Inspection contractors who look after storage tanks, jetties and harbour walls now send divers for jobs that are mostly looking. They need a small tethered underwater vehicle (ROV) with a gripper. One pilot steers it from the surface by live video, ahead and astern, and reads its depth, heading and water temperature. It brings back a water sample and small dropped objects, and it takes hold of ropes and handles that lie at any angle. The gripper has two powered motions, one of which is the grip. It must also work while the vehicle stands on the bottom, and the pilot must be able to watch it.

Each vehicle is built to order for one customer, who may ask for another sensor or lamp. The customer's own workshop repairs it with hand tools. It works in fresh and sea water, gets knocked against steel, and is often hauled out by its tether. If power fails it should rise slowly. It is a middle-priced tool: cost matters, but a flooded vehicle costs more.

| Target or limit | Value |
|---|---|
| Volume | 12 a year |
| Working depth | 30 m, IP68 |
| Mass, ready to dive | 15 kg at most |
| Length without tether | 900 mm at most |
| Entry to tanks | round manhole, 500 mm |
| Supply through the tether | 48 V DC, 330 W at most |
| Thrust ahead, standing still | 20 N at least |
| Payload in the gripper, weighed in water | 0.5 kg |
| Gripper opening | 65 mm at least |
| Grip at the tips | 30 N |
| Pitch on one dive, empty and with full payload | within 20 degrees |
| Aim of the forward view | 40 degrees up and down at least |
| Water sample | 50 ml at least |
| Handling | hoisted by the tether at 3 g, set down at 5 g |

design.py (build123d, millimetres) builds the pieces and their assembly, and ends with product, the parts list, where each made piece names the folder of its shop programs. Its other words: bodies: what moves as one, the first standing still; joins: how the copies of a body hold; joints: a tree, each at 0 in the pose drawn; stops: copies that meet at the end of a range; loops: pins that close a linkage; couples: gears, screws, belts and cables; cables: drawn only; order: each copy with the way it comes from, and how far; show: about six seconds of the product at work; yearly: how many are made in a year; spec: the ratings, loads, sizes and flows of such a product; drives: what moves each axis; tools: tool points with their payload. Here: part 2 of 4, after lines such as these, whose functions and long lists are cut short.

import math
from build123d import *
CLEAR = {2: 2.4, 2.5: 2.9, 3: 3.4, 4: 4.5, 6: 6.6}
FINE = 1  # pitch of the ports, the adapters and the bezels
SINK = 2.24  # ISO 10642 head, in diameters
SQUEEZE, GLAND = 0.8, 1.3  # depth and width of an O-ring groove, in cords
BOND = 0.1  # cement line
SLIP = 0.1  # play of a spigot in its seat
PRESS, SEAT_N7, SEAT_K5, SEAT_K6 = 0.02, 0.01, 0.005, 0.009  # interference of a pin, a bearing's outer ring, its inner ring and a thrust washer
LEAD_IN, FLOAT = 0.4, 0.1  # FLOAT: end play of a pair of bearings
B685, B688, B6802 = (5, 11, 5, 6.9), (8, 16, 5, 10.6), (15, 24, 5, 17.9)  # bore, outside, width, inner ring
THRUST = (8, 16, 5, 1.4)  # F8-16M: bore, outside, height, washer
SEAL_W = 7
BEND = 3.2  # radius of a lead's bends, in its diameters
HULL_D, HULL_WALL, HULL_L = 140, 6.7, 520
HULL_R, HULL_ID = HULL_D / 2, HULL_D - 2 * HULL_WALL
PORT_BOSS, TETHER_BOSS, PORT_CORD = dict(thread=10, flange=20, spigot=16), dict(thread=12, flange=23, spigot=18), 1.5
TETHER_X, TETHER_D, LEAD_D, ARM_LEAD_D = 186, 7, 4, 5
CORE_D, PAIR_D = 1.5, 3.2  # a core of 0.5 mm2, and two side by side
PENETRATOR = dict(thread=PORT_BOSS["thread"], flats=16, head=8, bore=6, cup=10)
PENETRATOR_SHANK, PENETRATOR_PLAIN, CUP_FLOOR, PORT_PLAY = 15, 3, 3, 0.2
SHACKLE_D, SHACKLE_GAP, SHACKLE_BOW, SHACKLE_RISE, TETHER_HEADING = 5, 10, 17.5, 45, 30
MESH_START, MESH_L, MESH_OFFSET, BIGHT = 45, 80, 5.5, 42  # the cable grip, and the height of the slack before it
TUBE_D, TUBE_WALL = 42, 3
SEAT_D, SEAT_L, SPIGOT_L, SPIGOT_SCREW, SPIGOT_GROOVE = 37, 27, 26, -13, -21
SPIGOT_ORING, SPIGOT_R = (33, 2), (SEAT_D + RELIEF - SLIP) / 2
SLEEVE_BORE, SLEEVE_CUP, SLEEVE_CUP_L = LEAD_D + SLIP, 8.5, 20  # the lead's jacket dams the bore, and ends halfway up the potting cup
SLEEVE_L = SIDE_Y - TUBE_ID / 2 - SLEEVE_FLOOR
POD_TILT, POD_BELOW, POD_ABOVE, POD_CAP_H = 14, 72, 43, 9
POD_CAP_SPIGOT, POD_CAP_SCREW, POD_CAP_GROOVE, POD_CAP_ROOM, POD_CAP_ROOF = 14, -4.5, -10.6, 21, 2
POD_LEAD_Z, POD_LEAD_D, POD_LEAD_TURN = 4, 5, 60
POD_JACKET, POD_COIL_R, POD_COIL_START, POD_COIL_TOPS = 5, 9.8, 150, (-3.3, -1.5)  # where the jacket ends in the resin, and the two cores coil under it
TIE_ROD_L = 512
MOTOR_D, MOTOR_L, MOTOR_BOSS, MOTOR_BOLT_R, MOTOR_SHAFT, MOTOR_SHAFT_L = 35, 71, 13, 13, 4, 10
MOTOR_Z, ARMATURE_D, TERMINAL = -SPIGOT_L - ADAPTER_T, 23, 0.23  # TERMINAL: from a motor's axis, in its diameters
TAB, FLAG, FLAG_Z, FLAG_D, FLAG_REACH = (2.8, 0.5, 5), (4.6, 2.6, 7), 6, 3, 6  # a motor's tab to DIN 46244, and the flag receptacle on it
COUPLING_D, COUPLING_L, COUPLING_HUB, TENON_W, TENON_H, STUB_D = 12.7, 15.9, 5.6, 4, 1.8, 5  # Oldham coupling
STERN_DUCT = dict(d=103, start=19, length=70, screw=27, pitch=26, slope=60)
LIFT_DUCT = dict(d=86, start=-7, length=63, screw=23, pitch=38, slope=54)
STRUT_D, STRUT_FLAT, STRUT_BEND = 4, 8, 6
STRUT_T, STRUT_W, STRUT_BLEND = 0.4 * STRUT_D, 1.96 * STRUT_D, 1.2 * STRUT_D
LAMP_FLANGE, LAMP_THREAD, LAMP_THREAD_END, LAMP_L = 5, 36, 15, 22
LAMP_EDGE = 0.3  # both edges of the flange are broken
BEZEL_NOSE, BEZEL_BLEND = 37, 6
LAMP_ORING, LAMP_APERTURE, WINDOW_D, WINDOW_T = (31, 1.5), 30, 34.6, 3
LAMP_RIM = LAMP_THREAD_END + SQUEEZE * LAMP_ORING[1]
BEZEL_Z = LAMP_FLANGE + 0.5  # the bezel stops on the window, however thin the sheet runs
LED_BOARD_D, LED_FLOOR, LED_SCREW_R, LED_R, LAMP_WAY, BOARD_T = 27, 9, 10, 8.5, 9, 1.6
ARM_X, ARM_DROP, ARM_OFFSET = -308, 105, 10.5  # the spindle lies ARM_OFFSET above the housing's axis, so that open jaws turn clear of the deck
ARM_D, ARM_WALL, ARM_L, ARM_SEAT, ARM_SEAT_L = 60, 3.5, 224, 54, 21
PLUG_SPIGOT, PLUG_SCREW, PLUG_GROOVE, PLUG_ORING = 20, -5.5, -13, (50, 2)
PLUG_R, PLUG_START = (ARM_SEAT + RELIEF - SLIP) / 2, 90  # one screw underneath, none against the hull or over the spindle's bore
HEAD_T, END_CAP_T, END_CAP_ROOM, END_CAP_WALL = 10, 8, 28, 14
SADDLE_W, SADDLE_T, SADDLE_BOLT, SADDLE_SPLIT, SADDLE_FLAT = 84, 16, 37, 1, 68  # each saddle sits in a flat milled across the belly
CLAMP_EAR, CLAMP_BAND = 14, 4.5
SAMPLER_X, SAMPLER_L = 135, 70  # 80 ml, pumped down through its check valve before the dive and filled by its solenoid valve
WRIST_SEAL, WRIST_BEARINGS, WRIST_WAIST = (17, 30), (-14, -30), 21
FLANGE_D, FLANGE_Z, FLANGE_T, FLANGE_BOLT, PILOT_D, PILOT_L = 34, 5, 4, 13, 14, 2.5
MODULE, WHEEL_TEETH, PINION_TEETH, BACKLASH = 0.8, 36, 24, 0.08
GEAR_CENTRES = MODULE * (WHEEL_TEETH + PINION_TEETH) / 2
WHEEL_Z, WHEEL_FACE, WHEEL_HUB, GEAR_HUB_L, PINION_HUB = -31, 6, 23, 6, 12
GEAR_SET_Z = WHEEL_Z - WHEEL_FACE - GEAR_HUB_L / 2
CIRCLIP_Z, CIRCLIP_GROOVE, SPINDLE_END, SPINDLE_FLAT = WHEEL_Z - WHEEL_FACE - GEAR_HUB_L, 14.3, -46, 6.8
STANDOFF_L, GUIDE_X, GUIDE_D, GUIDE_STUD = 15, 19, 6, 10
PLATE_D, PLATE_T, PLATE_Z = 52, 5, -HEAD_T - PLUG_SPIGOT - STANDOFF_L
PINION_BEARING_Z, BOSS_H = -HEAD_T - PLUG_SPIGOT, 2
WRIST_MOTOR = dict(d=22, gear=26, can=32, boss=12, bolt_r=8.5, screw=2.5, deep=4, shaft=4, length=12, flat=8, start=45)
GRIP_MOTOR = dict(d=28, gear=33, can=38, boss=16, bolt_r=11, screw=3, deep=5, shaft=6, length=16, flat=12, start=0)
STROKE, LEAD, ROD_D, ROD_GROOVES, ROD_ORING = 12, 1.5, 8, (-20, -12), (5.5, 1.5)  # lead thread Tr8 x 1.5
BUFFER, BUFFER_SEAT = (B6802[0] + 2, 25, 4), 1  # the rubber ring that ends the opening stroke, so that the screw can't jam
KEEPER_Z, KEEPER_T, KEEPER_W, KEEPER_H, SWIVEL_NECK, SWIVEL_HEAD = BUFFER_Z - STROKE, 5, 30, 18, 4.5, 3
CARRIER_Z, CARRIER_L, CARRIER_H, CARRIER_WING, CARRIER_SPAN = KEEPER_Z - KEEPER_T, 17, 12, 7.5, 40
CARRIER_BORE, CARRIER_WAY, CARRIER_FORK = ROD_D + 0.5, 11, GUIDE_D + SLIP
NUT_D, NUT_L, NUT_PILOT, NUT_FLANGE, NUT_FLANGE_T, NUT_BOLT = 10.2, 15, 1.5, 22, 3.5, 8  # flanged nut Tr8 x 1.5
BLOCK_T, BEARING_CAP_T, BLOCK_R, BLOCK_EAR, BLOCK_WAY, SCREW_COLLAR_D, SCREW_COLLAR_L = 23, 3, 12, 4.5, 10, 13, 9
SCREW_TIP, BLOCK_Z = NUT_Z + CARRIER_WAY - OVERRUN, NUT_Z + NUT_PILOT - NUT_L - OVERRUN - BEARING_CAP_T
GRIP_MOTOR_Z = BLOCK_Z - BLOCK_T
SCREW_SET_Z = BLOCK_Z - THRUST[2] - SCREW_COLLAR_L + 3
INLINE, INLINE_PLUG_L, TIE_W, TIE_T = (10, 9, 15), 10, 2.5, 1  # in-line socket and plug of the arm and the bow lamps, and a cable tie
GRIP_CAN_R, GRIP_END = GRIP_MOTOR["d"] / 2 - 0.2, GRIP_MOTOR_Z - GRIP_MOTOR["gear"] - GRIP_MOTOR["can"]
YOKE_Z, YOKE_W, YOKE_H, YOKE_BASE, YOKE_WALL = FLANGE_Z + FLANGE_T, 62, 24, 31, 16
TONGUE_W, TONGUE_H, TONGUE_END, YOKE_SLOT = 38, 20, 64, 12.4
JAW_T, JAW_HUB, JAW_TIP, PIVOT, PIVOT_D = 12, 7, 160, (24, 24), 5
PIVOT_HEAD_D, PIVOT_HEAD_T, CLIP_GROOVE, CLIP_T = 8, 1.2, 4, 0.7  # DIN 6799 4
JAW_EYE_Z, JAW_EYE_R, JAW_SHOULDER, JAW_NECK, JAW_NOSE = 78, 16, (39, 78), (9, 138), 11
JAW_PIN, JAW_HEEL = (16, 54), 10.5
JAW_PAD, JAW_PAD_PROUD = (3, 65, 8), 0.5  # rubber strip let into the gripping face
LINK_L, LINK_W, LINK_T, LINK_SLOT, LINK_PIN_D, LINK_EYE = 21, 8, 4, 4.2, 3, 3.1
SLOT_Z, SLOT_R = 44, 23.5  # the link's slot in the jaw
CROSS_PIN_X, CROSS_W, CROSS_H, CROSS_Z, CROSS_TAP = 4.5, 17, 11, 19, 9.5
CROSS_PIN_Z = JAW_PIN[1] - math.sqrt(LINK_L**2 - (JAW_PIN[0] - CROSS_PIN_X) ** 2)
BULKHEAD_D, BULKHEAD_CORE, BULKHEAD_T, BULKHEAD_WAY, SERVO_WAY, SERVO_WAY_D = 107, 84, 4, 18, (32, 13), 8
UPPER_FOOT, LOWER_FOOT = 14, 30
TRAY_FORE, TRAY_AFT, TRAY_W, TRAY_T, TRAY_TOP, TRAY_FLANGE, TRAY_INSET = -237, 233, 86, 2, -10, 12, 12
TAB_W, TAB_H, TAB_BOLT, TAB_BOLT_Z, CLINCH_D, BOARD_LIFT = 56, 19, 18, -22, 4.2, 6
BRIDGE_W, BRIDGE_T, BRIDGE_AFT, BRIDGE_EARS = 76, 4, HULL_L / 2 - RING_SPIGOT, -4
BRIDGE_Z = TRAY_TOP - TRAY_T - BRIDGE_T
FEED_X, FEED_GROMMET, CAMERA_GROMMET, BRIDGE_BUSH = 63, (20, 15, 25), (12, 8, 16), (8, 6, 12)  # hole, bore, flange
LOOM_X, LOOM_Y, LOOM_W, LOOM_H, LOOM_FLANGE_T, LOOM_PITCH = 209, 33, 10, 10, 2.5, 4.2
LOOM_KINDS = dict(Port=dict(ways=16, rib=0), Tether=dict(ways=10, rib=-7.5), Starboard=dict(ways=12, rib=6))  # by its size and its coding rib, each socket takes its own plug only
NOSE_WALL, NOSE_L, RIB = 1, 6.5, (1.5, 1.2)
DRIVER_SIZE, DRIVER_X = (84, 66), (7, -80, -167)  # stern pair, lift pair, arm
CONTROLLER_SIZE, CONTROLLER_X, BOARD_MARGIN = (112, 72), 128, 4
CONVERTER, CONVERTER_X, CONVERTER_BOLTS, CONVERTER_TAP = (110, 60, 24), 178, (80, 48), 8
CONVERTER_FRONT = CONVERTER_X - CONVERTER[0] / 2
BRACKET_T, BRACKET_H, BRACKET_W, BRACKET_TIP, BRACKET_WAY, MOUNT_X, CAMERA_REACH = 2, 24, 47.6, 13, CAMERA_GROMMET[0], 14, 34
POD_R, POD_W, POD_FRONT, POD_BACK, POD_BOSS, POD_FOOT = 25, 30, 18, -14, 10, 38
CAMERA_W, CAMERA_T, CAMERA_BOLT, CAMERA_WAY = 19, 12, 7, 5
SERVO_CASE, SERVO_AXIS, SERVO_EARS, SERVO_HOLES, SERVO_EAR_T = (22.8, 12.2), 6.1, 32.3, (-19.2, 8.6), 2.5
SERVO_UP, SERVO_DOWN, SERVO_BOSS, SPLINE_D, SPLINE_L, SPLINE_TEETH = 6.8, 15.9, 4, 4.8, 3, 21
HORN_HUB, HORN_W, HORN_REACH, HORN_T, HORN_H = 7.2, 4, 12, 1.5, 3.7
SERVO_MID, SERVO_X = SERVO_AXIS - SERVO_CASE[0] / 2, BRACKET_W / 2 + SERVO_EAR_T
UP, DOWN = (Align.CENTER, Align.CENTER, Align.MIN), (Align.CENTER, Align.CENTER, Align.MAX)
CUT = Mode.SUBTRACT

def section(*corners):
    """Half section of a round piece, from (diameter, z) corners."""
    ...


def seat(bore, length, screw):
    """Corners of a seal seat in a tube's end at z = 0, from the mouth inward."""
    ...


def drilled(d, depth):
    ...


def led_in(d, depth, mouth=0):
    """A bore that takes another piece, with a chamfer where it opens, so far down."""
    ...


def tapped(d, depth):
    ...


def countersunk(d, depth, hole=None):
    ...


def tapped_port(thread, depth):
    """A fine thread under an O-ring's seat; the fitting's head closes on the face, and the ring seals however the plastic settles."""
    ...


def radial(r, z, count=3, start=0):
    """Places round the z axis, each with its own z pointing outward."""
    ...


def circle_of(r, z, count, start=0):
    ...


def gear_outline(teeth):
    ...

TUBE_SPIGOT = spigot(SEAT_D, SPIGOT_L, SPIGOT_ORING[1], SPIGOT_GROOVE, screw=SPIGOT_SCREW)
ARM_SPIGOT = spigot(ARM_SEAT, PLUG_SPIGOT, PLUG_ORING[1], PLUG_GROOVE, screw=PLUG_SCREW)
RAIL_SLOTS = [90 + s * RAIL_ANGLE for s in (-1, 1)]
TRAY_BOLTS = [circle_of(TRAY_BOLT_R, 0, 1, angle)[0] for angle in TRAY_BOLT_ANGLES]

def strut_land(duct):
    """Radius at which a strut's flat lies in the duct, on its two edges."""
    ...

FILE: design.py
def strut_corners(duct):
    """The rod's centre line as (radius, z): foot, two bends, head."""
    low, high = TUBE_D / 2 + STRUT_D / 2, strut_land(duct) - STRUT_D / 2
    start, end = SPIGOT_SCREW - STRUT_FLAT / 2, duct["screw"] + STRUT_FLAT / 2
    run = (high - low) / math.tan(math.radians(duct["slope"]))
    return (low, start), (low, (start + end - run) / 2), (high, (start + end + run) / 2), (high, end)


def strut(duct):
    (low, start), first, second, (high, end) = strut_corners(duct)
    round_from = STRUT_FLAT + STRUT_BLEND
    with BuildPart() as rod:
        with BuildLine(Plane.XZ):
            FilletPolyline((low, start + round_from), first, second, (high, end - round_from), radius=STRUT_BEND)
        with BuildSketch(Plane.XY.offset(start + round_from)):
            with Locations((low, 0)):
                Circle(STRUT_D / 2)
        sweep()
        for r, z, way in ((low, start, 1), (high, end, -1)):  # ends hammered flat, flush with the side that bears
            flat = r - way * (STRUT_D - STRUT_T) / 2
            with BuildSketch(Plane.XY.offset(z)):
                with Locations((flat, 0)):
                    Rectangle(STRUT_T, STRUT_W)
            extrude(amount=way * STRUT_FLAT)
            with BuildSketch(Plane.XY.offset(z + way * STRUT_FLAT)):
                with Locations((flat, 0)):
                    Rectangle(STRUT_T, STRUT_W)
            with BuildSketch(Plane.XY.offset(z + way * round_from)):
                with Locations((r, 0)):
                    Circle(STRUT_D / 2)
            loft()
            with Locations(*radial(r + STRUT_D, z + way * STRUT_FLAT / 2, 1)):
                drilled(2.7, 2 * STRUT_D)
    return rod.part


def make_stern_strut():
    return strut(STERN_DUCT)


def make_lift_strut():
    return strut(LIFT_DUCT)


# ================================================================ lamps
def make_lamp_body():
    neck, recess, face = LAMP_THREAD - 1.5, LED_BOARD_D + 0.6, TUBE_D - 2 * LAMP_EDGE
    with BuildPart() as body:
        revolve(section((LAMP_WAY, -SPIGOT_L), *TUBE_SPIGOT, (face, 0), (TUBE_D, LAMP_EDGE), (TUBE_D, LAMP_FLANGE - LAMP_EDGE), (face, LAMP_FLANGE), (neck, LAMP_FLANGE), (neck, LAMP_FLANGE + 2),
                        (LAMP_THREAD, LAMP_FLANGE + 2), (LAMP_THREAD, LAMP_THREAD_END - 2.7), (LAMP_THREAD - 1.4, LAMP_THREAD_END - 2), (LAMP_THREAD - 1.4, LAMP_THREAD_END),
                        (LAMP_ORING[0], LAMP_THREAD_END), (LAMP_ORING[0], LAMP_RIM), (recess, LAMP_RIM), (recess, LED_FLOOR), (LAMP_WAY, LED_FLOOR)), Axis.Z)
        with Locations(*radial(SPIGOT_R, SPIGOT_SCREW)):
            tapped(2.5, 7)
        with Locations(*circle_of(LED_SCREW_R, LED_FLOOR, 2)):
            tapped(2, 6)
    return body.part


def make_lamp_bezel():
    bore, lip = LAMP_THREAD - FINE, LAMP_RIM + WINDOW_T
    with BuildPart() as bezel:
        revolve(section((LAMP_THREAD + 0.6, BEZEL_Z), (TUBE_D, BEZEL_Z), (TUBE_D, LAMP_L - BEZEL_BLEND), (BEZEL_NOSE, LAMP_L), (LAMP_APERTURE + 3, LAMP_L), (LAMP_APERTURE, LAMP_L - 1.5),
                        (LAMP_APERTURE, lip), (bore, lip), (bore, LAMP_THREAD_END - 1), (LAMP_THREAD, LAMP_THREAD_END - 1), (LAMP_THREAD, BEZEL_Z + 0.3)), Axis.Z)
    return bezel.part


def make_lamp_window():
    with BuildPart() as window:
        Cylinder(WINDOW_D / 2, WINDOW_T, align=UP)
    return window.part


def make_lamp_board():
    with BuildPart() as board:  # thermal vias under the LEDs lead to its back, which lies in paste on the lamp body
        Cylinder(LED_BOARD_D / 2, BOARD_T, align=UP)
        with PolarLocations(LED_SCREW_R, 2):
            Hole(1.1)
    return board.part


# ================================================================ arm and sampler
def make_saddle():
    with BuildPart() as saddle:
        with BuildSketch(Plane.YZ):
            Rectangle(SADDLE_W, ARM_DROP - SADDLE_SPLIT / 2, align=(Align.CENTER, Align.MAX))
            Circle(HULL_R + BOND, mode=CUT)
            with Locations((0, -SADDLE_FLAT - BOND)):
                Rectangle(SADDLE_W, HULL_WALL, align=(Align.CENTER, Align.MAX))
            with Locations((0, -ARM_DROP)):
                Circle(ARM_D / 2, mode=CUT)
        extrude(amount=SADDLE_T / 2, both=True)
        with Locations(*[Pos(0, s * SADDLE_BOLT, SADDLE_SPLIT / 2 - ARM_DROP) * Rot(180, 0, 0) for s in (-1, 1)]):
            tapped(4, 13)
    return saddle.part


def make_clamp_cap():
    with BuildPart() as cap:
        with BuildSketch(Plane.YZ) as outline:
            Circle(ARM_D / 2 + CLAMP_BAND)
            Rectangle(SADDLE_W, 2 * (SADDLE_SPLIT / 2 + CLAMP_EAR))
            Circle(ARM_D / 2, mode=CUT)
            with Locations((0, -SADDLE_SPLIT / 2)):
                Rectangle(2 * SADDLE_W, ARM_D, align=(Align.CENTER, Align.MIN), mode=CUT)
            fillet([v for v in outline.vertices() if v.Y < -CLAMP_EAR and abs(v.X) < SADDLE_BOLT], 3)
        extrude(amount=SADDLE_T / 2, both=True)
        with Locations(*[(0, s * SADDLE_BOLT, 0) for s in (-1, 1)]):
            Hole(CLEAR[4] / 2)
    return cap.part


def plugged_tube(length):
    """Tube with a seal seat and three countersunk holes at each end."""
    bore = ARM_D - 2 * ARM_WALL
    with BuildPart() as tube:
        revolve(section(*seat(ARM_SEAT, ARM_SEAT_L, PLUG_SCREW), (bore, -ARM_SEAT_L - 0.5), (bore, -length / 2), (ARM_D, -length / 2), (ARM_D, 0)), Axis.Z)
        with Locations(*radial(ARM_D / 2, PLUG_SCREW, 3, PLUG_START)):
            countersunk(3, 2 * ARM_WALL)
        mirror(about=Plane.XY.offset(-length / 2))
    return tube.part


def make_arm_housing():
    return plugged_tube(ARM_L)


def make_sampler_tube():
    return plugged_tube(SAMPLER_L)


def make_end_cap():
    floor = END_CAP_T - END_CAP_WALL
    with BuildPart() as cap:
        revolve(section((END_CAP_ROOM, -PLUG_SPIGOT), *ARM_SPIGOT, (ARM_D, 0), (ARM_D, END_CAP_T - 1.5), (ARM_D - 3, END_CAP_T), (0, END_CAP_T), (0, floor), (END_CAP_ROOM, floor)), Axis.Z)
        with Locations((0, 0, END_CAP_T)):
            tapped_port(PORT_BOSS["thread"], END_CAP_WALL)
        with Locations(*radial(PLUG_R, PLUG_SCREW, 3, PLUG_START)):
            tapped(3, 8)
    return cap.part


def make_arm_head():
    """Built on the housing's axis, its shoulder at z = 0."""
    front, rear = WRIST_BEARINGS
    with BuildPart() as head:
        revolve(section((0, -PLUG_SPIGOT), *ARM_SPIGOT, (ARM_D, 0), (ARM_D, HEAD_T - 1.5), (ARM_D - 3, HEAD_T), (0, HEAD_T)), Axis.Z)
        with Locations((0, -ARM_OFFSET, HEAD_T)):
            led_in(WRIST_SEAL[1], SEAL_W + 0.3)
            led_in(B6802[1] - SEAT_N7, -front, SEAL_W + 0.3)
            drilled(WRIST_WAIST, -rear)
        with Locations(Pos(0, -ARM_OFFSET, -PLUG_SPIGOT) * Rot(180, 0, 0)):
            led_in(B6802[1] - SEAT_N7, B6802[2])
            with Locations((-GUIDE_X, 0), (GUIDE_X, 0)):
                tapped(3, 7.5)
            with Locations((0, -GEAR_CENTRES)):
                led_in(B685[1], B685[2] + 0.5)  # the pinion's bearing
        with Locations(*radial(PLUG_R, PLUG_SCREW, 3, PLUG_START)):
            tapped(3, 8)
    return head.part


def make_spindle():
    shoulder, d, slot = WRIST_BEARINGS[0] + B6802[2], B6802[0], CIRCLIP_Z - 1.1
    with BuildPart() as spindle:
        revolve(section((ROD_D, SPINDLE_END), (d - 1, SPINDLE_END), (d, SPINDLE_END + 0.5), (d, slot), (CIRCLIP_GROOVE, slot), (CIRCLIP_GROOVE, CIRCLIP_Z), (d, CIRCLIP_Z), (d, shoulder),
                        (WRIST_SEAL[0] - 0.8, shoulder), (WRIST_SEAL[0], shoulder + 1.2), (WRIST_SEAL[0], FLANGE_Z), (FLANGE_D, FLANGE_Z), (FLANGE_D, YOKE_Z), (PILOT_D - 0.04, YOKE_Z),
                        (PILOT_D - 0.04, YOKE_Z + PILOT_L - 0.4), (PILOT_D - 0.84, YOKE_Z + PILOT_L), (ROD_D + 0.8, YOKE_Z + PILOT_L), (ROD_D, YOKE_Z + PILOT_L - 1.2)), Axis.Z)
        with Locations(*circle_of(FLANGE_BOLT, YOKE_Z, 2)):
            drilled(CLEAR[4], FLANGE_T)
        with Locations((SPINDLE_FLAT + 1, 0, GEAR_SET_Z)):
            Box(2, d, 5, mode=CUT)  # flat for the wheel's set screw
    return spindle.part


def make_wrist_wheel():
    with BuildPart() as wheel:
        extrude(Pos(0, 0, WHEEL_Z) * gear_outline(WHEEL_TEETH), amount=-WHEEL_FACE)
        with Locations((0, 0, WHEEL_Z - WHEEL_FACE)):
            Cylinder(WHEEL_HUB / 2, GEAR_HUB_L, align=DOWN)
        with Locations((0, 0, WHEEL_Z)):
            Cylinder(B6802[3] / 2, WRIST_BEARINGS[1] - WHEEL_Z, align=UP)  # bears on the inner ring
        with Locations((0, 0, WRIST_BEARINGS[1])):
            led_in(B6802[0] + 0.02, WRIST_BEARINGS[1] - CIRCLIP_Z)
        with Locations(*radial(WHEEL_HUB / 2, GEAR_SET_Z, 1)):
            drilled(3, WHEEL_HUB / 2)
    return wheel.part


def make_wrist_pinion():
    """Its stub runs in a bearing in the arm's head, which takes the teeth's force off the motor's shaft."""
    stub, face, tip = B685[0] + SEAT_K5, WHEEL_Z + 0.5, PINION_BEARING_Z + B685[2]
    with BuildPart() as pinion:
        extrude(Pos(0, 0, face) * gear_outline(PINION_TEETH), amount=-WHEEL_FACE - 0.5)
        revolve(section((0, face), (B685[3] - 0.3, face), (B685[3] - 0.3, PINION_BEARING_Z), (stub, PINION_BEARING_Z), (stub, tip - 0.3), (stub - 0.6, tip), (0, tip)), Axis.Z)
        with Locations((0, 0, WHEEL_Z - WHEEL_FACE)):
            Cylinder(PINION_HUB / 2, GEAR_HUB_L, align=DOWN)
        with Locations(Pos(0, 0, CIRCLIP_Z) * Rot(180, 0, 0)):
            led_in(WRIST_MOTOR["shaft"] + 0.02, GEAR_HUB_L)
        with Locations(*radial(PINION_HUB / 2, GEAR_SET_Z, 1)):
            drilled(3, PINION_HUB / 2)
    return pinion.part


def make_gear_plate():
    with BuildPart() as plate:
        with Locations((0, ARM_OFFSET, 0)):
            Cylinder(PLATE_D / 2, PLATE_T, align=DOWN)
        drilled(BUFFER[0], PLATE_T)
        with Locations(Pos(0, 0, -PLATE_T) * Rot(180, 0, 0)):
            drilled(BUFFER[1] + 2 * BOND, BUFFER_SEAT)
        with Locations((-GUIDE_X, 0), (GUIDE_X, 0)):
            drilled(CLEAR[3], PLATE_T)
        with Locations((0, GEAR_CENTRES, 0)):
            drilled(WRIST_MOTOR["boss"] + SLIP, PLATE_T)
            with PolarLocations(WRIST_MOTOR["bolt_r"], 2, WRIST_MOTOR["start"]):
                drilled(CLEAR[2.5], PLATE_T)
    return plate.part


def make_guide_rod():
    length = PLATE_Z - PLATE_T - BLOCK_Z - BEARING_CAP_T
    with BuildPart() as rod:
        revolve(section((0, -length), (GUIDE_D - 0.8, -length), (GUIDE_D, 0.4 - length), (GUIDE_D, 0), (3, 0), (3, GUIDE_STUD - 0.4), (2.2, GUIDE_STUD), (0, GUIDE_STUD)), Axis.Z)
        with Locations(Pos(0, 0, -length) * Rot(180, 0, 0)):
            tapped(3, 10)
        with Locations(*radial(GUIDE_D, 16 - length, 1)):
            drilled(2, 2 * GUIDE_D)  # for a tommy bar
    return rod.part


def make_nut_carrier():
    """Two screws draw the drive nut's flange and the swivel's keeper together on it."""
    with BuildPart() as carrier:
        with BuildSketch(Plane.XZ) as plan:
            Rectangle(NUT_FLANGE, CARRIER_L, align=(Align.CENTER, Align.MAX))
            Rectangle(CARRIER_SPAN, CARRIER_WING, align=(Align.CENTER, Align.MAX))
            fillet([v for v in plan.vertices() if abs(v.Y + CARRIER_WING) < 0.01 and abs(v.X) < GUIDE_X], 1.6)
        extrude(amount=CARRIER_H / 2, both=True)
        with BuildSketch():  # forks on the guide rods
            with Locations((-GUIDE_X - GUIDE_D / 2, 0), (GUIDE_X + GUIDE_D / 2, 0)):
                SlotCenterToCenter(GUIDE_D, CARRIER_FORK)
        extrude(amount=-CARRIER_WING, mode=CUT)
        led_in(ROD_D, SWIVEL_HEAD + 0.2)  # the push rod's head turns here
        with PolarLocations(NUT_BOLT, 2):
            drilled(CLEAR[3], CARRIER_L)
        with Locations(Pos(0, 0, -CARRIER_L) * Rot(180, 0, 0)):
            led_in(NUT_D + SLIP, NUT_PILOT + 0.5)
            drilled(CARRIER_BORE, CARRIER_WAY)  # clears the lead screw's tip
    return carrier.part


def make_swivel_keeper():
    with BuildPart() as keeper:
        with BuildSketch():
            RectangleRounded(KEEPER_W, KEEPER_H, 2)
            with Locations((0, CARRIER_H / 2)):
                SlotCenterToCenter(CARRIER_H, SWIVEL_NECK + 0.3, rotation=90, mode=CUT)
            with PolarLocations(NUT_BOLT, 2):
                Circle(3 / 2, mode=CUT)  # tapped M3
        extrude(amount=KEEPER_T)
    return keeper.part


def make_lead_screw():
    collar = BLOCK_Z - THRUST[2]
    back = collar - SCREW_COLLAR_L
    rear, root, d = back - THRUST[2], ROD_D - 1.3 * LEAD, THRUST[0] + SEAT_K6
    with BuildPart() as screw:
        revolve(section((0, rear), (d - 0.6, rear), (d, rear + 0.3), (d, back), (SCREW_COLLAR_D, back), (SCREW_COLLAR_D, collar), (d, collar),
                        (d, BLOCK_Z), (root, BLOCK_Z), (root, BLOCK_Z + 3), (ROD_D, BLOCK_Z + 3), (ROD_D, SCREW_TIP - 1.3), (root, SCREW_TIP), (0, SCREW_TIP)), Axis.Z)
        with Locations(Pos(0, 0, rear) * Rot(180, 0, 0)):
            led_in(GRIP_MOTOR["shaft"] + 0.02, GRIP_MOTOR_Z + GRIP_MOTOR["length"] - rear + 0.5)
        with Locations(*radial(SCREW_COLLAR_D / 2, SCREW_SET_Z, 1, 270)):
            drilled(3, SCREW_COLLAR_D / 2)
    return screw.part


def block_outline():
    """Oval flange with the holes of the guide rods' and the motor's screws."""
    lean = math.asin((BLOCK_R - BLOCK_EAR) / GUIDE_X)
    dx, dy = math.sin(lean), math.cos(lean)
    with BuildSketch() as outline:
        with BuildLine():
            CenterArc((0, 0), BLOCK_R, 90 - math.degrees(lean), math.degrees(lean))
            Line((BLOCK_R * dx, BLOCK_R * dy), (GUIDE_X + BLOCK_EAR * dx, BLOCK_EAR * dy))
            CenterArc((GUIDE_X, 0), BLOCK_EAR, 0, 90 - math.degrees(lean))
            mirror(about=Plane.XZ)
            mirror(about=Plane.YZ)
        make_face()
        with Locations(*[(s * x, 0) for s in (-1, 1) for x in (GUIDE_X, GRIP_MOTOR["bolt_r"])]):
            Circle(CLEAR[3] / 2, mode=CUT)
    return outline.sketch


def make_bearing_block():
    with BuildPart() as block:
        extrude(block_outline(), amount=BLOCK_T, dir=(0, 0, -1))
        led_in(THRUST[1] + SLIP, 2 * THRUST[2] + SCREW_COLLAR_L + FLOAT)
        drilled(BLOCK_WAY, BLOCK_T)
        with Locations(Pos(0, 0, -BLOCK_T) * Rot(180, 0, 0)):
            led_in(GRIP_MOTOR["boss"] + SLIP, BOSS_H + 0.2)
        with Locations(*radial(BLOCK_R, SCREW_SET_Z - BLOCK_Z, 1, 270)):
            drilled(4, BLOCK_R)  # reaches the set screw
    return block.part


def make_bearing_cap():
    with BuildPart() as cap:
        extrude(block_outline(), amount=BEARING_CAP_T, dir=(0, 0, 1))
        Hole(BLOCK_WAY / 2)
    return cap.part


def make_push_rod():
    d, cord = ROD_D - 0.06, ROD_ORING[1]
    neck = CARRIER_Z - 0.1
    rear, tip, root, half = neck - SWIVEL_HEAD, CROSS_Z + CROSS_TAP - 1.5, ROD_D - 2 * SQUEEZE * cord, 1
    with BuildPart() as rod:
        revolve(section((0, rear), (d - 1, rear), (d, rear + 0.5), (d, neck), (SWIVEL_NECK, neck), (SWIVEL_NECK, KEEPER_Z + 0.2), (d, KEEPER_Z + 0.2),
                        *[c for z in ROD_GROOVES for c in ((d, z - half), (root, z - half), (root, z + half), (d, z + half))],
                        (d, CROSS_Z), (3.8, CROSS_Z), (3.8, CROSS_Z + 1.5), (5, CROSS_Z + 1.5), (5, tip - 0.5), (4, tip), (0, tip)), Axis.Z)
    return rod.part


def make_crosshead():
    with BuildPart() as head:
        with Locations((0, 0, CROSS_Z)):
            Box(CROSS_W, CROSS_H, CROSS_PIN_Z + LINK_W / 2 - CROSS_Z, align=UP)
        with Locations((0, 0, CROSS_PIN_Z - LINK_W / 2 - 0.4)):
            Box(CROSS_W, LINK_SLOT, 2 * LINK_W, align=UP, mode=CUT)
        with BuildSketch(Plane.XZ):
            with Locations((-CROSS_PIN_X, CROSS_PIN_Z), (CROSS_PIN_X, CROSS_PIN_Z)):
                Circle((LINK_PIN_D - PRESS) / 2)
        extrude(amount=CROSS_H, both=True, mode=CUT)
        with Locations(Pos(0, 0, CROSS_Z) * Rot(180, 0, 0)):
            tapped(5, CROSS_TAP)
    return head.part


def make_link():
    with BuildPart() as link:
        with BuildSketch():
            SlotCenterToCenter(LINK_L, LINK_W)
            with Locations((-LINK_L / 2, 0), (LINK_L / 2, 0)):
                Circle(LINK_EYE / 2, mode=CUT)
        extrude(amount=LINK_T)
    return link.part


def yoke_outline():
    with BuildSketch() as plan:
        with Locations((0, YOKE_Z)):
            Rectangle(YOKE_W, YOKE_BASE - YOKE_Z, align=(Align.CENTER, Align.MIN))
            Rectangle(TONGUE_W, TONGUE_END - YOKE_Z, align=(Align.CENTER, Align.MIN))
        fillet(plan.vertices(), 3.5)
        with Locations((0, JAW_EYE_Z)):
            Circle(JAW_EYE_R, mode=CUT)
    return plan.sketch


def make_yoke():
    with BuildPart() as yoke:
        extrude(Plane.XZ * yoke_outline(), amount=YOKE_H / 2, both=True)
        with Locations(*[(0, s * (TONGUE_H + YOKE_H) / 2, YOKE_BASE) for s in (-1, 1)]):
            Box(YOKE_W, YOKE_H, TONGUE_END, align=UP, mode=CUT)  # step down to the tongue
        with Locations((0, 0, YOKE_WALL)):
            Box(YOKE_W, YOKE_SLOT, TONGUE_END, align=UP, mode=CUT)
        with BuildSketch(Plane.XZ):
            with Locations(PIVOT, (-PIVOT[0], PIVOT[1])):
                Circle(PIVOT_D / 2)
        extrude(amount=YOKE_H, both=True, mode=CUT)
        with Locations(Pos(0, 0, YOKE_Z) * Rot(180, 0, 0)):
            led_in(PILOT_D, PILOT_L + 0.5)
            drilled(ROD_D + 1, YOKE_WALL - YOKE_Z)
            with PolarLocations(FLANGE_BOLT, 2):
                drilled(4, YOKE_WALL - YOKE_Z)
    return yoke.part


def jaw_outline():
    x, z = PIVOT
    with BuildSketch() as plan:
        with BuildLine():
            FilletPolyline((JAW_HEEL, JAW_EYE_Z), (JAW_HEEL, JAW_PIN[1] - 3), (x - JAW_HUB, JAW_PIN[1] - 14), (x - JAW_HUB, z), radius=8)
            CenterArc(PIVOT, JAW_HUB, 180, 180)
            FilletPolyline((x + JAW_HUB, z), JAW_SHOULDER, JAW_NECK, (JAW_NOSE, JAW_TIP - 4), radius=24)
            Polyline((JAW_NOSE, JAW_TIP - 4), (JAW_NOSE - 4, JAW_TIP), (JAW_PAD_PROUD, JAW_TIP), (JAW_PAD_PROUD, JAW_EYE_Z), (JAW_HEEL, JAW_EYE_Z))
        make_face()
        with Locations((0, JAW_EYE_Z)):
            Circle(JAW_EYE_R, mode=CUT)
    return plan.sketch


def make_jaw():
    with BuildPart() as jaw:
        extrude(jaw_outline(), amount=JAW_T / 2, both=True)
        with Locations((0, SLOT_Z, 0)):
            Cylinder(SLOT_R, LINK_SLOT, mode=CUT)
        with Locations((0, JAW_TIP, 0)):
            Box(2 * JAW_PAD[0], 2 * (JAW_TIP - JAW_EYE_Z), JAW_PAD[2] + 2 * BOND, mode=CUT)  # the pad's groove
        with Locations(PIVOT):
            Hole(PIVOT_D / 2)
        with Locations(JAW_PIN):
            Hole(LINK_PIN_D / 2)
    return jaw.part


def make_pivot_pin():
    """Headed, and held by a clip under the yoke, so that a jaw comes off in place."""
    d, slot = PIVOT_D - 0.04, -YOKE_H - 0.2
    foot = slot - CLIP_T - 0.05
    with BuildPart() as pin:
        revolve(section((0, foot - 1.4), (d - 0.8, foot - 1.4), (d, foot - 1), (d, foot), (CLIP_GROOVE, foot), (CLIP_GROOVE, slot), (d, slot), (d, 0),
                        (PIVOT_HEAD_D, 0), (PIVOT_HEAD_D, PIVOT_HEAD_T - 0.4), (PIVOT_HEAD_D - 0.8, PIVOT_HEAD_T), (0, PIVOT_HEAD_T)), Axis.Z)
    return pin.part


# ================================================================ tray and cameras
def board_holes(size, x=0):
    return [(x + a * (size[0] / 2 - BOARD_MARGIN), b * (size[1] / 2 - BOARD_MARGIN)) for a in (-1, 1) for b in (-1, 1)]


def loom_length(ways):
    return ways / 2 * LOOM_PITCH + 1.6


def loom_bolt(ways):
    return loom_length(ways) / 2 + 2.5


STANDOFFS = [*[p for x in DRIVER_X for p in board_holes(DRIVER_SIZE, x)], *board_holes(CONTROLLER_SIZE, CONTROLLER_X)]

CONVERTER_HOLES = [(CONVERTER_X + a * CONVERTER_BOLTS[0] / 2, b * CONVERTER_BOLTS[1] / 2) for a in (-1, 1) for b in (-1, 1)]
LOOM_HOLES = [(LOOM_X + a * loom_bolt(kind["ways"]), b * LOOM_Y) for b, kind in enumerate(LOOM_KINDS.values(), -1) for a in (-1, 1)]
BRIDGE_FACE = Plane((BRIDGE_AFT, 0, 0), (0, 1, 0), (1, 0, 0))


def channel(width, height, t):
    """Section of a sheet with both edges bent down, inside radius t; its top face lies on y = 0."""
    with BuildSketch() as bent:
        RectangleRounded(width, 4 * height, 2 * t, align=(Align.CENTER, Align.MAX))
        with Locations((0, -t)):
            RectangleRounded(width - 2 * t, 4 * height, t, align=(Align.CENTER, Align.MAX), mode=CUT)
        Rectangle(width, height, align=(Align.CENTER, Align.MAX), mode=Mode.INTERSECT)
    return bent.sketch


def elbow(length, height, t):
    """Section of a sheet that starts at x = 0 and has its far end bent down."""
    both = channel(2 * length, height, t)
    with BuildSketch() as bent:
        add(both)
        Rectangle(length, height, align=(Align.MIN, Align.MAX), mode=Mode.INTERSECT)
    return bent.sketch


def make_tray():
    """Its top lies on z = 0; both edges are bent up, and a tab for the bulkhead down."""
    length = TRAY_AFT - TRAY_FORE
    with BuildPart() as tray:
        extrude(Plane((TRAY_AFT, 0, -TRAY_T), (0, 1, 0), (-1, 0, 0)) * channel(TRAY_W, TRAY_FLANGE, TRAY_T), amount=length - TRAY_INSET, dir=(-1, 0, 0))
        extrude(Plane((TRAY_AFT, 0, 0), (-1, 0, 0), (0, 1, 0)) * elbow(length, TAB_H, TRAY_T), amount=TAB_W / 2, both=True)
        for d, places in ((CLINCH_D, STANDOFFS), (CLEAR[3], CONVERTER_HOLES), (CLEAR[2.5], LOOM_HOLES), (FEED_GROMMET[0], [(FEED_X, 0)])):
            with Locations(*places):
                drilled(d, TRAY_T)
        with BuildSketch(Plane.YZ):
            with Locations((-TAB_BOLT, TAB_BOLT_Z - TRAY_TOP), (TAB_BOLT, TAB_BOLT_Z - TRAY_TOP)):
                Circle(CLINCH_D / 2)
        extrude(amount=-length, mode=CUT)
    return tray.part


def make_heat_bridge():
    """Lies in paste between tray and converter, and is bent up against the stern ring: 1.1 K/W to the water, 25 K at full load."""
    with BuildPart() as bridge:
        extrude(Plane((CONVERTER_FRONT, 0, BRIDGE_Z), (1, 0, 0), (0, 1, 0)) * elbow(BRIDGE_AFT - CONVERTER_FRONT, -BRIDGE_Z, BRIDGE_T), amount=BRIDGE_W / 2, both=True)
        with BuildSketch(BRIDGE_FACE):
            Circle(BULKHEAD_D / 2)
            with Locations((0, BRIDGE_EARS)):
                Rectangle(BULKHEAD_D, BULKHEAD_D, align=(Align.CENTER, Align.MAX), mode=CUT)
        extrude(amount=-BRIDGE_T)
        with Locations(BRIDGE_FACE):
            drilled(BRIDGE_BUSH[0], BRIDGE_T)
            with Locations(*TRAY_BOLTS, *circle_of(MOUNT_X, 0, 2)):
                drilled(CLEAR[3], BRIDGE_T)
        for d, places in ((CLEAR[3], CONVERTER_HOLES), (2.5, LOOM_HOLES)):
            with Locations(*[(x, y, BRIDGE_Z + BRIDGE_T) for x, y in places]):
                drilled(d, BRIDGE_T)
    return bridge.part


def make_bulkhead():
    """A disc on four feet: the wide ones slide on the rails, and the hull's leads pass between them."""
    with BuildPart() as disc:
        with BuildSketch():
            Circle(BULKHEAD_CORE / 2)
            for angle in RAIL_SLOTS:
                Rectangle(BULKHEAD_D, LOWER_FOOT, rotation=angle, align=(Align.MIN, Align.CENTER))
                Rectangle(BULKHEAD_D, UPPER_FOOT, rotation=angle, align=(Align.MAX, Align.CENTER))
            Circle(BULKHEAD_D / 2, mode=Mode.INTERSECT)
            Circle(BULKHEAD_WAY / 2, mode=CUT)
            with Locations(SERVO_WAY):
                Circle(SERVO_WAY_D / 2, mode=CUT)
            with Locations(*[p for s in (-1, 1) for p in ((s * TAB_BOLT, TAB_BOLT_Z), (s * MOUNT_X, 0))]):
                Circle(CLEAR[3] / 2, mode=CUT)
        extrude(amount=BULKHEAD_T)
    return disc.part


def make_camera_bracket():
    """Built about the tilt axis, which is x; z is the line of sight."""
    with BuildPart() as bracket:
        extrude(Plane((0, 0, -CAMERA_REACH), (1, 0, 0), (0, 1, 0)) * channel(BRACKET_W, CAMERA_REACH + BRACKET_TIP, BRACKET_T), amount=BRACKET_H / 2, both=True)
        with Locations((0, 0, BRACKET_T - CAMERA_REACH)):
            drilled(BRACKET_WAY, BRACKET_T)
            with Locations((-MOUNT_X, 0), (MOUNT_X, 0)):
                drilled(CLEAR[3], BRACKET_T)
        with BuildSketch(Plane.YZ):
            with Locations((0, SERVO_MID)):
                Rectangle(SERVO_CASE[1] + 0.5, SERVO_CASE[0] + 0.5)
            with Locations(*[(0, z) for z in SERVO_HOLES]):
                Circle(2 / 2)  # tapped M2
        extrude(amount=BRACKET_W, mode=CUT)
        with BuildSketch(Plane.YZ):
            Circle(3.1 / 2)
        extrude(amount=-BRACKET_W, mode=CUT)
    return bracket.part


def camera_ball():
    with BuildPart() as ball:
        Sphere(POD_R)
        with Locations((0, 0, POD_BACK)):
            Box(POD_W, 2 * POD_R, POD_FRONT - POD_BACK, align=UP, mode=Mode.INTERSECT)
        with Locations((0, 0, -CAMERA_T / 2)):
            Box(CAMERA_W + 0.6, CAMERA_W + 0.6, POD_R, align=UP, mode=CUT)
        Hole(CAMERA_WAY / 2)
        with Locations((0, -CAMERA_BOLT), (0, CAMERA_BOLT)):
            Hole(CLEAR[2] / 2)
    return ball.part


TRUNNION = BRACKET_W / 2 - BRACKET_T - 0.4


def horn_outline(play=0):
    with BuildSketch() as outline:
        Circle(HORN_HUB / 2 + play)
        with Locations(((HORN_REACH - HORN_W / 2) / 2, 0)):
            SlotCenterToCenter(HORN_REACH - HORN_W / 2, HORN_W + 2 * play)
    return outline.sketch


def make_tilt_pod():
    with BuildPart() as pod:
        add(camera_ball())
        with Locations(*radial(TRUNNION, 0, 1, 180)):
            Cylinder(POD_BOSS / 2, TRUNNION - POD_W / 2, align=DOWN)
            drilled(3 + 3 * BOND, 8)
        extrude(radial(POD_W / 2, 0, 1)[0] * horn_outline(0.3), amount=-HORN_H - BOND, mode=CUT)  # the servo's horn is bedded here
    return pod.part


def make_stern_pod():
    with BuildPart() as pod:
        with Locations((0, 0, -CAMERA_REACH)):
            Cylinder(POD_FOOT / 2, CAMERA_REACH + POD_BACK, align=UP)
            Cylinder(POD_FOOT / 2 - 9, CAMERA_REACH + POD_BACK, align=UP, mode=CUT)
            with Locations((-MOUNT_X, 0), (MOUNT_X, 0)):
                Cylinder(2.3 / 2, 11, align=UP, mode=CUT)
        add(camera_ball())
    return pod.part


def circuit_board(size):
    with BuildPart() as board:
        with BuildSketch():
            Rectangle(*size)
            with Locations(*board_holes(size)):
                Circle(3.2 / 2, mode=CUT)
        extrude(amount=BOARD_T)
    return board.part


def make_driver_board():
    return circuit_board(DRIVER_SIZE)


def make_controller_board():
    return circuit_board(CONTROLLER_SIZE)


# ================================================================ standard parts and bought units
KEY = {2: 1.5, 2.5: 2, 3: 2.5, 4: 3}
FLATS = {2.5: 5, 3: 5.5, 5: 8, 6: 10}


def hexagon(flats, z, height, mode=Mode.ADD):
    with BuildSketch(Plane.XY.offset(z)) as outline:
        RegularPolygon(flats / 2, 6, major_radius=False)
    extrude(outline.sketch, amount=height, mode=mode)


def shank(d, length):
    return (0, -length), (0.78 * d, -length), (d, 0.12 * d - length)


def make_cap_screw(d, length):
    head = {2: 3.8, 2.5: 4.5, 3: 5.5, 4: 7}[d]
    with BuildPart() as screw:
        revolve(section(*shank(d, length), (d, 0), (head, 0), (head, 0.9 * d), (head - 0.2 * d, d), (0, d)), Axis.Z)
        hexagon(KEY[d], d, -0.55 * d, CUT)
    return screw.part


def make_button_screw(d, length):
    head, high = 1.88 * d, 0.55 * d
    with BuildPart() as screw:
        revolve(section(*shank(d, length), (d, 0), (head, 0), (head, 0.15 * high), (0.9 * head, 0.45 * high), (0.68 * head, 0.78 * high), (0.42 * head, high), (0, high)), Axis.Z)
        hexagon(KEY[d] - 0.5, high, -0.65 * high, CUT)
    return screw.part


def make_sunk_screw(d, length):
    with BuildPart() as screw:
        revolve(section(*shank(d, length), (d, -(SINK - 1) * d / 2), (SINK * d, 0), (0, 0)), Axis.Z)
        hexagon(KEY[d] - 0.5, 0, -0.4 * d, CUT)
    return screw.part


def make_set_screw(d, length):
    with BuildPart() as screw:
        revolve(section(*shank(d, length), (d, 0), (0, 0)), Axis.Z)
        hexagon(d / 2, 0, -0.4 * d, CUT)
    return screw.part


def make_tapping_screw(d, length):
    with BuildPart() as screw:
        revolve(section((0, -length), (0.2 * d, -length), (d, 0.8 * d - length), (d, 0), (1.9 * d, 0), (1.9 * d, 0.48 * d), (1.25 * d, 0.83 * d), (0, 0.83 * d)), Axis.Z)
        with Locations((0, 0, 0.83 * d)):
            Box(d, 0.2 * d, d, mode=CUT)
            Box(0.2 * d, d, d, mode=CUT)
    return screw.part


def make_nut(d, height, collar=0):
    with BuildPart() as nut:
        hexagon(FLATS[d], 0, height)
        if collar:
            Cylinder(0.46 * FLATS[d], height + collar, align=UP)
        Hole(d / 2)
    return nut.part


def make_ring(bore, outside, height):
    with BuildPart() as ring:
        Cylinder(outside / 2, height, align=UP)
        Hole(bore / 2)
    return ring.part


def make_pin(d, length):
    with BuildPart() as pin:
        Cylinder(d / 2, length, align=UP)
        chamfer(pin.edges().filter_by(GeomType.CIRCLE), d / 10)
    return pin.part


def make_grooved_pin(d, length):
    with BuildPart() as pin:
        revolve(section((0, 0), (0.8 * d, 0), (d, 0.1 * d), (d, length / 2), (d + 0.08, length - 1), (d + 0.08, length - 0.1 * d), (0.8 * d, length), (0, length)), Axis.Z)
        with Locations(*circle_of(d / 2, length, 3)):
            Box(0.6, 0.3, length / 2, align=DOWN, mode=CUT)
    return pin.part


def make_e_clip():
    with BuildPart() as clip:
        with BuildSketch():
            Circle(4.5)
            Circle(CLIP_GROOVE / 2, mode=CUT)
            Rectangle(CLIP_GROOVE + 1, 0.83 * CLIP_GROOVE, align=(Align.MIN, Align.CENTER), mode=CUT)
        extrude(amount=CLIP_T)
    return clip.part


def make_potting(lead, cup, head, bore, **_):
    with BuildPart() as resin:
        revolve(section((lead, -PENETRATOR_SHANK), (bore, -PENETRATOR_SHANK), (bore, CUP_FLOOR), (cup, CUP_FLOOR), (cup, head), (lead, head)), Axis.Z)
    return resin.part


def make_sleeve_potting():
    floor, jacket = SLEEVE_L - SLEEVE_CUP_L, SLEEVE_L - SLEEVE_CUP_L / 2
    with BuildPart() as resin:
        revolve(section((LEAD_D, floor), (SLEEVE_CUP, floor), (SLEEVE_CUP, SLEEVE_L), (PAIR_D, SLEEVE_L), (PAIR_D, jacket), (LEAD_D, jacket)), Axis.Z)
    return resin.part


POD_CORE_STARTS = [(POD_JACKET, 0, POD_LEAD_Z + s * (PAIR_D - CORE_D) / 2) for s in (-1, 1)]


def make_pod_potting():
    """Poured with the cap on its roof, and the lead taped where it enters the side; its jacket ends in the resin, and its two cores slope out of it."""
    with BuildPart() as resin:
        Cylinder(POD_CAP_ROOM / 2, POD_CAP_H - POD_CAP_ROOF, align=UP)
        with Locations(*radial(POD_JACKET, POD_LEAD_Z, 1)):
            Cylinder(POD_LEAD_D / 2, TUBE_D / 2 - POD_JACKET - 0.5, align=UP)
            Cylinder(LEAD_D / 2, TUBE_D, align=UP, mode=CUT)
        for start, top in zip(POD_CORE_STARTS, POD_COIL_TOPS):
            first, second = [p.position for p in circle_of(POD_COIL_R, top, 6, POD_COIL_START)[:2]]
            slope = (first - start).normalized()
            with BuildLine():
                FilletPolyline(Vector(start) - slope, first, second, radius=BEND * CORE_D)
            with BuildSketch(Plane(Vector(start) - slope, z_dir=slope)):
                Circle(CORE_D / 2)
            sweep(mode=CUT)
    return resin.part


def make_flag_receptacle():
    """Built on the root of its tab; the core leaves toward x."""
    with BuildPart() as flag:
        with Locations((0, 0, FLAG_Z + FLAG_D / 2)):
            Box(*FLAG, align=DOWN)
        with Locations(*radial(0, FLAG_Z - FLOAT, 1)):
            Cylinder(FLAG_D / 2 - FLOAT, FLAG_REACH, align=UP)
        Box(TAB[0], TAB[1] - PRESS, TAB[2], align=UP, mode=CUT)
    return flag.part


def make_drive_nut():
    """Its flange bears on z = 0, with the pilot above."""
    with BuildPart() as nut:
        with Locations((0, 0, NUT_PILOT)):
            Cylinder(NUT_D / 2, NUT_L, align=DOWN)
        Cylinder(NUT_FLANGE / 2, NUT_FLANGE_T, align=DOWN)
        Hole(ROD_D / 2)
        with PolarLocations(NUT_BOLT, 4):
            drilled(3.5, NUT_FLANGE_T)
    return nut.part


def make_cable_tie():
    """Drawn tight round the grip motor and the socket that lies on it, toward y."""
    corner = Vector(INLINE[0] / 2, GRIP_CAN_R + INLINE[1])
    touch = corner.normalized().rotate(Axis.Z, -math.degrees(math.acos(GRIP_CAN_R / corner.length))) * GRIP_CAN_R
    with BuildSketch() as bundle:
        Circle(GRIP_CAN_R)
        Polygon((touch.X, touch.Y), (corner.X, corner.Y), (-corner.X, corner.Y), (-touch.X, touch.Y), align=None)
    with BuildPart() as tie:
        with BuildSketch():
            offset(bundle.sketch, TIE_T)
            with Locations((GRIP_CAN_R + TIE_T / 2, 0)):
                Rectangle(4, 4.5, align=(Align.MIN, Align.CENTER))  # its head
            add(bundle.sketch, mode=CUT)
        extrude(amount=TIE_W / 2, both=True)
    return tie.part


def make_grommet(hole, bore, flange, panel):
    with BuildPart() as grommet:
        with Locations((0, 0, 1), (0, 0, -panel - 1)):
            Cylinder(flange / 2, 2)
        fillet(grommet.edges().filter_by(GeomType.CIRCLE), 0.8)
        Cylinder(hole / 2, panel, align=DOWN)
        Hole(bore / 2)
    return grommet.part


def make_lead_bush(hole, bore, flange, panel):
    with BuildPart() as bush:
        revolve(section((bore, -panel), (hole - 0.6, -panel), (hole, 0.3 - panel), (hole, 0), (flange, 0), (flange, 1), (bore, 1)), Axis.Z)
    return bush.part


def make_jaw_pad():
    with BuildPart() as pad:
        with Locations((0, JAW_TIP - JAW_PAD_PROUD, 0)):
            Box(*JAW_PAD, align=(Align.MIN, Align.MAX, Align.CENTER))
    return pad.part


def make_coupling_hub(bore):
    with BuildPart() as hub:
        Cylinder(COUPLING_D / 2, COUPLING_HUB + TENON_H, align=UP)
        with Locations(*[(0, s * (COUPLING_D + TENON_W) / 2, COUPLING_HUB) for s in (-1, 1)]):
            Box(COUPLING_D, COUPLING_D, TENON_H, align=UP, mode=CUT)
        Hole(bore / 2)
        with Locations(*radial(COUPLING_D / 2, COUPLING_HUB / 2, 1)):
            drilled(3, COUPLING_D / 2)
    return hub.part


def make_coupling_disc():
    t = COUPLING_L - 2 * COUPLING_HUB - FLOAT
    with BuildPart() as disc:
        Cylinder(COUPLING_D / 2, t)
        with Locations(Pos(0, 0, -t / 2), Pos(0, 0, t / 2) * Rot(0, 0, 90)):
            Box(COUPLING_D, TENON_W, 2 * TENON_H, mode=CUT)
    return disc.part


def make_shackle():
    """The pin lies along z, the bow toward x."""
    leg = (SHACKLE_GAP + SHACKLE_D) / 2
    with BuildPart() as shackle:
        with BuildLine(Plane.XZ):
            Line((0, leg), (SHACKLE_BOW, leg))
            ThreePointArc((SHACKLE_BOW, leg), (SHACKLE_BOW + leg, 0), (SHACKLE_BOW, -leg))
            Line((SHACKLE_BOW, -leg), (0, -leg))
        with BuildSketch(Plane.YZ):
            with Locations((0, leg)):
                Circle(SHACKLE_D / 2 - SLIP)
        sweep()
        with Locations((0, 0, leg), (0, 0, -leg)):
            Cylinder(SHACKLE_D, SHACKLE_D)
        Hole(SHACKLE_D / 2)
        Cylinder(SHACKLE_D / 2 + SLIP, 2 * leg, align=UP, mode=CUT)
    return shackle.part


def make_shackle_pin():
    half = SHACKLE_GAP / 2 + SHACKLE_D
    with BuildPart() as pin:
        Cylinder(SHACKLE_D / 2, 2 * half)
        with Locations((0, 0, half)):
            Cylinder(0.8 * SHACKLE_D, 1.5, align=UP)
            Box(1.4 * SHACKLE_D, 2.5, 8, align=UP)
    return pin.part


def make_cable_grip():
    """An eye round the shackle's bow, and a mesh sleeve that tightens on the tether as it is pulled along x."""
    eye, cord = 5, 1.6
    centre = SHACKLE_GAP / 2 + eye - cord / 2
    with BuildPart() as grip:
        with Locations((centre, 0, 0)):
            Torus(eye, cord / 2)
        with BuildSketch(Plane.YZ.offset(centre + eye - cord / 4)):
            Circle(cord)
        extrude(amount=MESH_START - centre)
        with BuildSketch(Plane.YZ.offset(MESH_START)):
            with Locations((MESH_OFFSET, 0)):
                Circle(TETHER_D / 2 + 1)
                Circle(TETHER_D / 2, mode=CUT)
        extrude(amount=MESH_L)
    return grip.part


def make_tie_rod():
    with BuildPart() as rod:
        Cylinder(6 / 2, TIE_ROD_L, align=DOWN)
    return rod.part


def make_o_ring(bore, cord):
    with BuildPart() as ring:
        Torus((bore + cord) / 2, cord / 2)
    return ring.part


def race(fitted, free, width):
    """A bearing's ring, its corners broken on the side that is fitted."""
    corner = fitted + math.copysign(0.4, free - fitted)
    with BuildPart() as ring:
        revolve(section((free, 0), (corner, 0), (fitted, 0.2), (fitted, width - 0.2), (corner, width), (free, width)), Axis.Z)
    return ring.part


def make_inner_ring(bore, outside, width, land):
    return race(bore, land, width)


def make_outer_ring(bore, outside, width, land):
    return race(outside, land + 0.4, width)


def make_shaft_washer(bore, outside, height, washer):
    """A thrust bearing's turning washer, with the ring of caged balls on it."""
    with BuildPart() as ring:
        add(race(bore, outside - 0.2, washer))
        revolve(section((bore + 1, washer), (outside - 1, washer), (outside - 1, height - washer), (bore + 1, height - washer)), Axis.Z)
    return ring.part


def make_housing_washer(bore, outside, height, washer):
    return race(outside, bore + 0.2, washer)


def make_lip_seal(d, outside):
    room = outside - d
    case = [(0.93, 0), (1, 0.1), (1, 0.9), (0.93, 1), (0.76, 1), (0.72, 0.95), (0.72, 0.28)]
    lip = [(0.3, 0.28), (0.25, 0.42), (0.4, 0.62), (0.36, 0.88), (0.3, 0.95), (0.23, 0.95), (0, 0.72), (0.205, 0.28), (0.22, 0)]
    with BuildPart() as seal:
        revolve(section(*[(d + a * room, b * SEAL_W) for a, b in case], *[(d + 2 * a * SEAL_W, b * SEAL_W) for a, b in lip]), Axis.Z)
    return seal.part


def make_circlip():
    with BuildPart() as clip:
        with BuildSketch():
            with Locations((0, 0.4)):
                Circle(CIRCLIP_GROOVE / 2 + 1.8)
            with Locations((0, -8.4)):
                RectangleRounded(10, 3.6, 1)
            Circle(CIRCLIP_GROOVE / 2, mode=CUT)
            Rectangle(3.3, 12, align=(Align.CENTER, Align.MAX), mode=CUT)
            with Locations((-3.3, -8.4), (3.3, -8.4)):
                Circle(0.85, mode=CUT)
        extrude(amount=1)
    return clip.part


def make_standoff():
    with BuildPart() as standoff:
        hexagon(FLATS[3], 0, STANDOFF_L)
        Cylinder(3 / 2, 6, align=DOWN)
        with Locations((0, 0, STANDOFF_L)):
            drilled(3, 7)
    return standoff.part


def make_clinch_nut():
    with BuildPart() as nut:
        revolve(section((3, -0.9), (CLINCH_D, -0.9), (CLINCH_D, 0), (6.3, 0), (6.3, 1.5), (3, 1.5)), Axis.Z)
    return nut.part


def motor_can(d, front, length):
    """Steel can with rear bearing and two terminals."""
    with Locations((0, 0, front)):
        Cylinder(d / 2, length, align=DOWN)
    with Locations((0, 0, front - length)):
        Cylinder(0.16 * d, 2, align=DOWN)
        with Locations((0, -TERMINAL * d), (0, TERMINAL * d)):
            Box(*TAB, align=DOWN)


def motor_face(boss, bolt_r, count, start, screw, deep, shaft):
    Cylinder(boss / 2, BOSS_H, align=UP)
    with PolarLocations(bolt_r, count, start):
        drilled(screw, deep)
    Cylinder(shaft / 2 + 0.05, 2 * deep, mode=CUT)


def make_thruster_motor():
    with BuildPart() as motor:
        motor_can(MOTOR_D, 0, MOTOR_L)
        motor_face(MOTOR_BOSS, MOTOR_BOLT_R, 3, 0, 2.5, 5, MOTOR_SHAFT)
        drilled(MOTOR_SHAFT + 0.1, MOTOR_L)
        with Locations((0, 0, -7)):
            Cylinder(ARMATURE_D / 2 + 0.5, MOTOR_L - 11, align=DOWN, mode=CUT)  # between the magnets
    return motor.part


def make_thruster_rotor():
    with BuildPart() as rotor:
        add(make_motor_shaft(MOTOR_SHAFT, MOTOR_SHAFT_L, MOTOR_L - 1, COUPLING_HUB + 1))
        with Locations((0, 0, -9)):
            Cylinder(ARMATURE_D / 2, MOTOR_L - 25, align=DOWN)
            Cylinder(4.5, MOTOR_L - 15, align=DOWN)  # commutator
    return rotor.part


def make_gear_motor(d, gear, can, boss, bolt_r, screw, deep, shaft, start, **_):
    with BuildPart() as motor:
        Cylinder(d / 2, gear, align=DOWN)
        motor_can(d - 0.4, -gear, can)
        motor_face(boss, bolt_r, 4, start, screw, deep, shaft)
    return motor.part


def make_motor_shaft(shaft, length, deep, flat, **_):
    with BuildPart() as rotor:
        with Locations((0, 0, length)):
            Cylinder(shaft / 2, length + deep, align=DOWN)
            with Locations((shaft - 0.5, 0)):
                Box(shaft, shaft, flat, align=DOWN, mode=CUT)
    return rotor.part


def make_servo_case():
    with BuildPart() as case:
        with Locations((SERVO_MID, 0, SERVO_UP)):
            Box(*SERVO_CASE, SERVO_UP + SERVO_DOWN, align=DOWN)
        with Locations((SERVO_MID, 0, 0)):
            Box(SERVO_EARS, SERVO_CASE[1], SERVO_EAR_T, align=UP)
        with Locations(*[(x, 0, SERVO_EAR_T) for x in SERVO_HOLES]):
            drilled(2.2, SERVO_EAR_T)
        with Locations((0, 0, SERVO_UP + SERVO_BOSS)):
            Cylinder(5.8, SERVO_BOSS, align=DOWN)
            drilled(SPLINE_D + 0.2, 2)
    return case.part


def make_servo_output():
    with BuildPart() as output:
        with Locations((0, 0, SERVO_UP + SERVO_BOSS + SPLINE_L)):
            Cylinder(SPLINE_D / 2, SPLINE_L + 2, align=DOWN)
            with PolarLocations(SPLINE_D / 2, SPLINE_TEETH):
                Box(0.5, 0.3, SPLINE_L - 0.4, align=DOWN, mode=CUT)
    return output.part


def make_servo_horn():
    """Its face lies on z = 0, its socket below."""
    with BuildPart() as horn:
        extrude(horn_outline(), amount=-HORN_T)
        Cylinder(HORN_HUB / 2, HORN_H, align=DOWN)
        with Locations(Pos(0, 0, -HORN_H) * Rot(180, 0, 0)):
            drilled(SPLINE_D, SPLINE_L - 0.5)
            with PolarLocations(SPLINE_D / 2, SPLINE_TEETH, 180):
                Box(0.5, 0.3, SPLINE_L - 0.5, align=DOWN)
    return horn.part


def make_camera():
    with BuildPart() as camera:
        Box(CAMERA_W, CAMERA_W, CAMERA_T)
        revolve(section((0, 0), (12, 0), (12, 16), (15, 16), (15, 22), (11, 22), (10, 21), (0, 21.6)), Axis.Z)
        with Locations(*[Pos(0, s * CAMERA_BOLT, -CAMERA_T / 2) * Rot(180, 0, 0) for s in (-1, 1)]):
            drilled(2, 5)
    return camera.part


def make_converter():
    with BuildPart() as converter:
        Box(*CONVERTER, align=DOWN)
        with Locations((0, 0, -CONVERTER[2])):
            with GridLocations(1, 7, 1, 7):
                Box(CONVERTER[0], 3.5, 3, align=UP, mode=CUT)  # cooling ribs
        with GridLocations(*CONVERTER_BOLTS, 2, 2):
            drilled(3, CONVERTER_TAP)
    return converter.part


def plug_nose(length, width, rib=None, play=0):
    """Outline of a plug's nose, with the corner that keys it and the slot for its socket's coding rib."""
    with BuildSketch() as nose:
        Rectangle(length - 2 * NOSE_WALL - play, width - 2 * NOSE_WALL - play)
        chamfer(nose.vertices().group_by(Axis.X)[-1].sort_by(Axis.Y)[-1], 2)
        if rib is not None:
            with Locations((rib, NOSE_WALL - width / 2)):
                Rectangle(RIB[0] + play, 2 * RIB[1] + play, mode=CUT)
    return nose.sketch


def make_socket(length, width, height, rib=None):
    with BuildPart() as socket:
        Box(length, width, height, align=UP)
        extrude(Pos(0, 0, height) * plug_nose(length, width, rib), amount=-NOSE_L - 0.5, mode=CUT)
    return socket.part


def make_plug(length, width, height, rib=None):
    with BuildPart() as plug:
        Box(length, width, height, align=UP)
        extrude(plug_nose(length, width, rib, 2 * SLIP), amount=-NOSE_L)
    return plug.part


def make_loom_socket(ways, rib):
    with BuildPart() as socket:
        add(make_socket(loom_length(ways), LOOM_W, LOOM_H, rib))
        Box(2 * (loom_bolt(ways) + 3), LOOM_W, LOOM_FLANGE_T, align=UP)
        with PolarLocations(loom_bolt(ways), 2):
            Hole(CLEAR[2.5] / 2)
    return socket.part


def make_loom_plug(ways, rib):
    return make_plug(loom_length(ways), LOOM_W, LOOM_H, rib)


def make_module(size):
    with BuildPart() as module:
        Box(*size, align=UP)
        fillet(module.edges().filter_by(Axis.Z), 2)
    return module.part


def fitting(thread, flats, head):
    """Threaded shank and hexagon of a bulkhead fitting."""
    Cylinder(thread / 2, PENETRATOR_SHANK, align=DOWN)
    hexagon(flats, 0, head)


def make_depth_sensor():
    with BuildPart() as sensor:
        fitting(PENETRATOR["thread"], 16, 9)
        with Locations((0, 0, 9)):
            drilled(5, 4)
    return sensor.part


def make_temperature_probe():
    with BuildPart() as probe:
        fitting(PENETRATOR["thread"], 16, 6)
        Cylinder(2.5, 14, align=UP)
    return probe.part


def make_vent_plug():
    with BuildPart() as plug:
        fitting(PENETRATOR["thread"], 16, 6)
    return plug.part
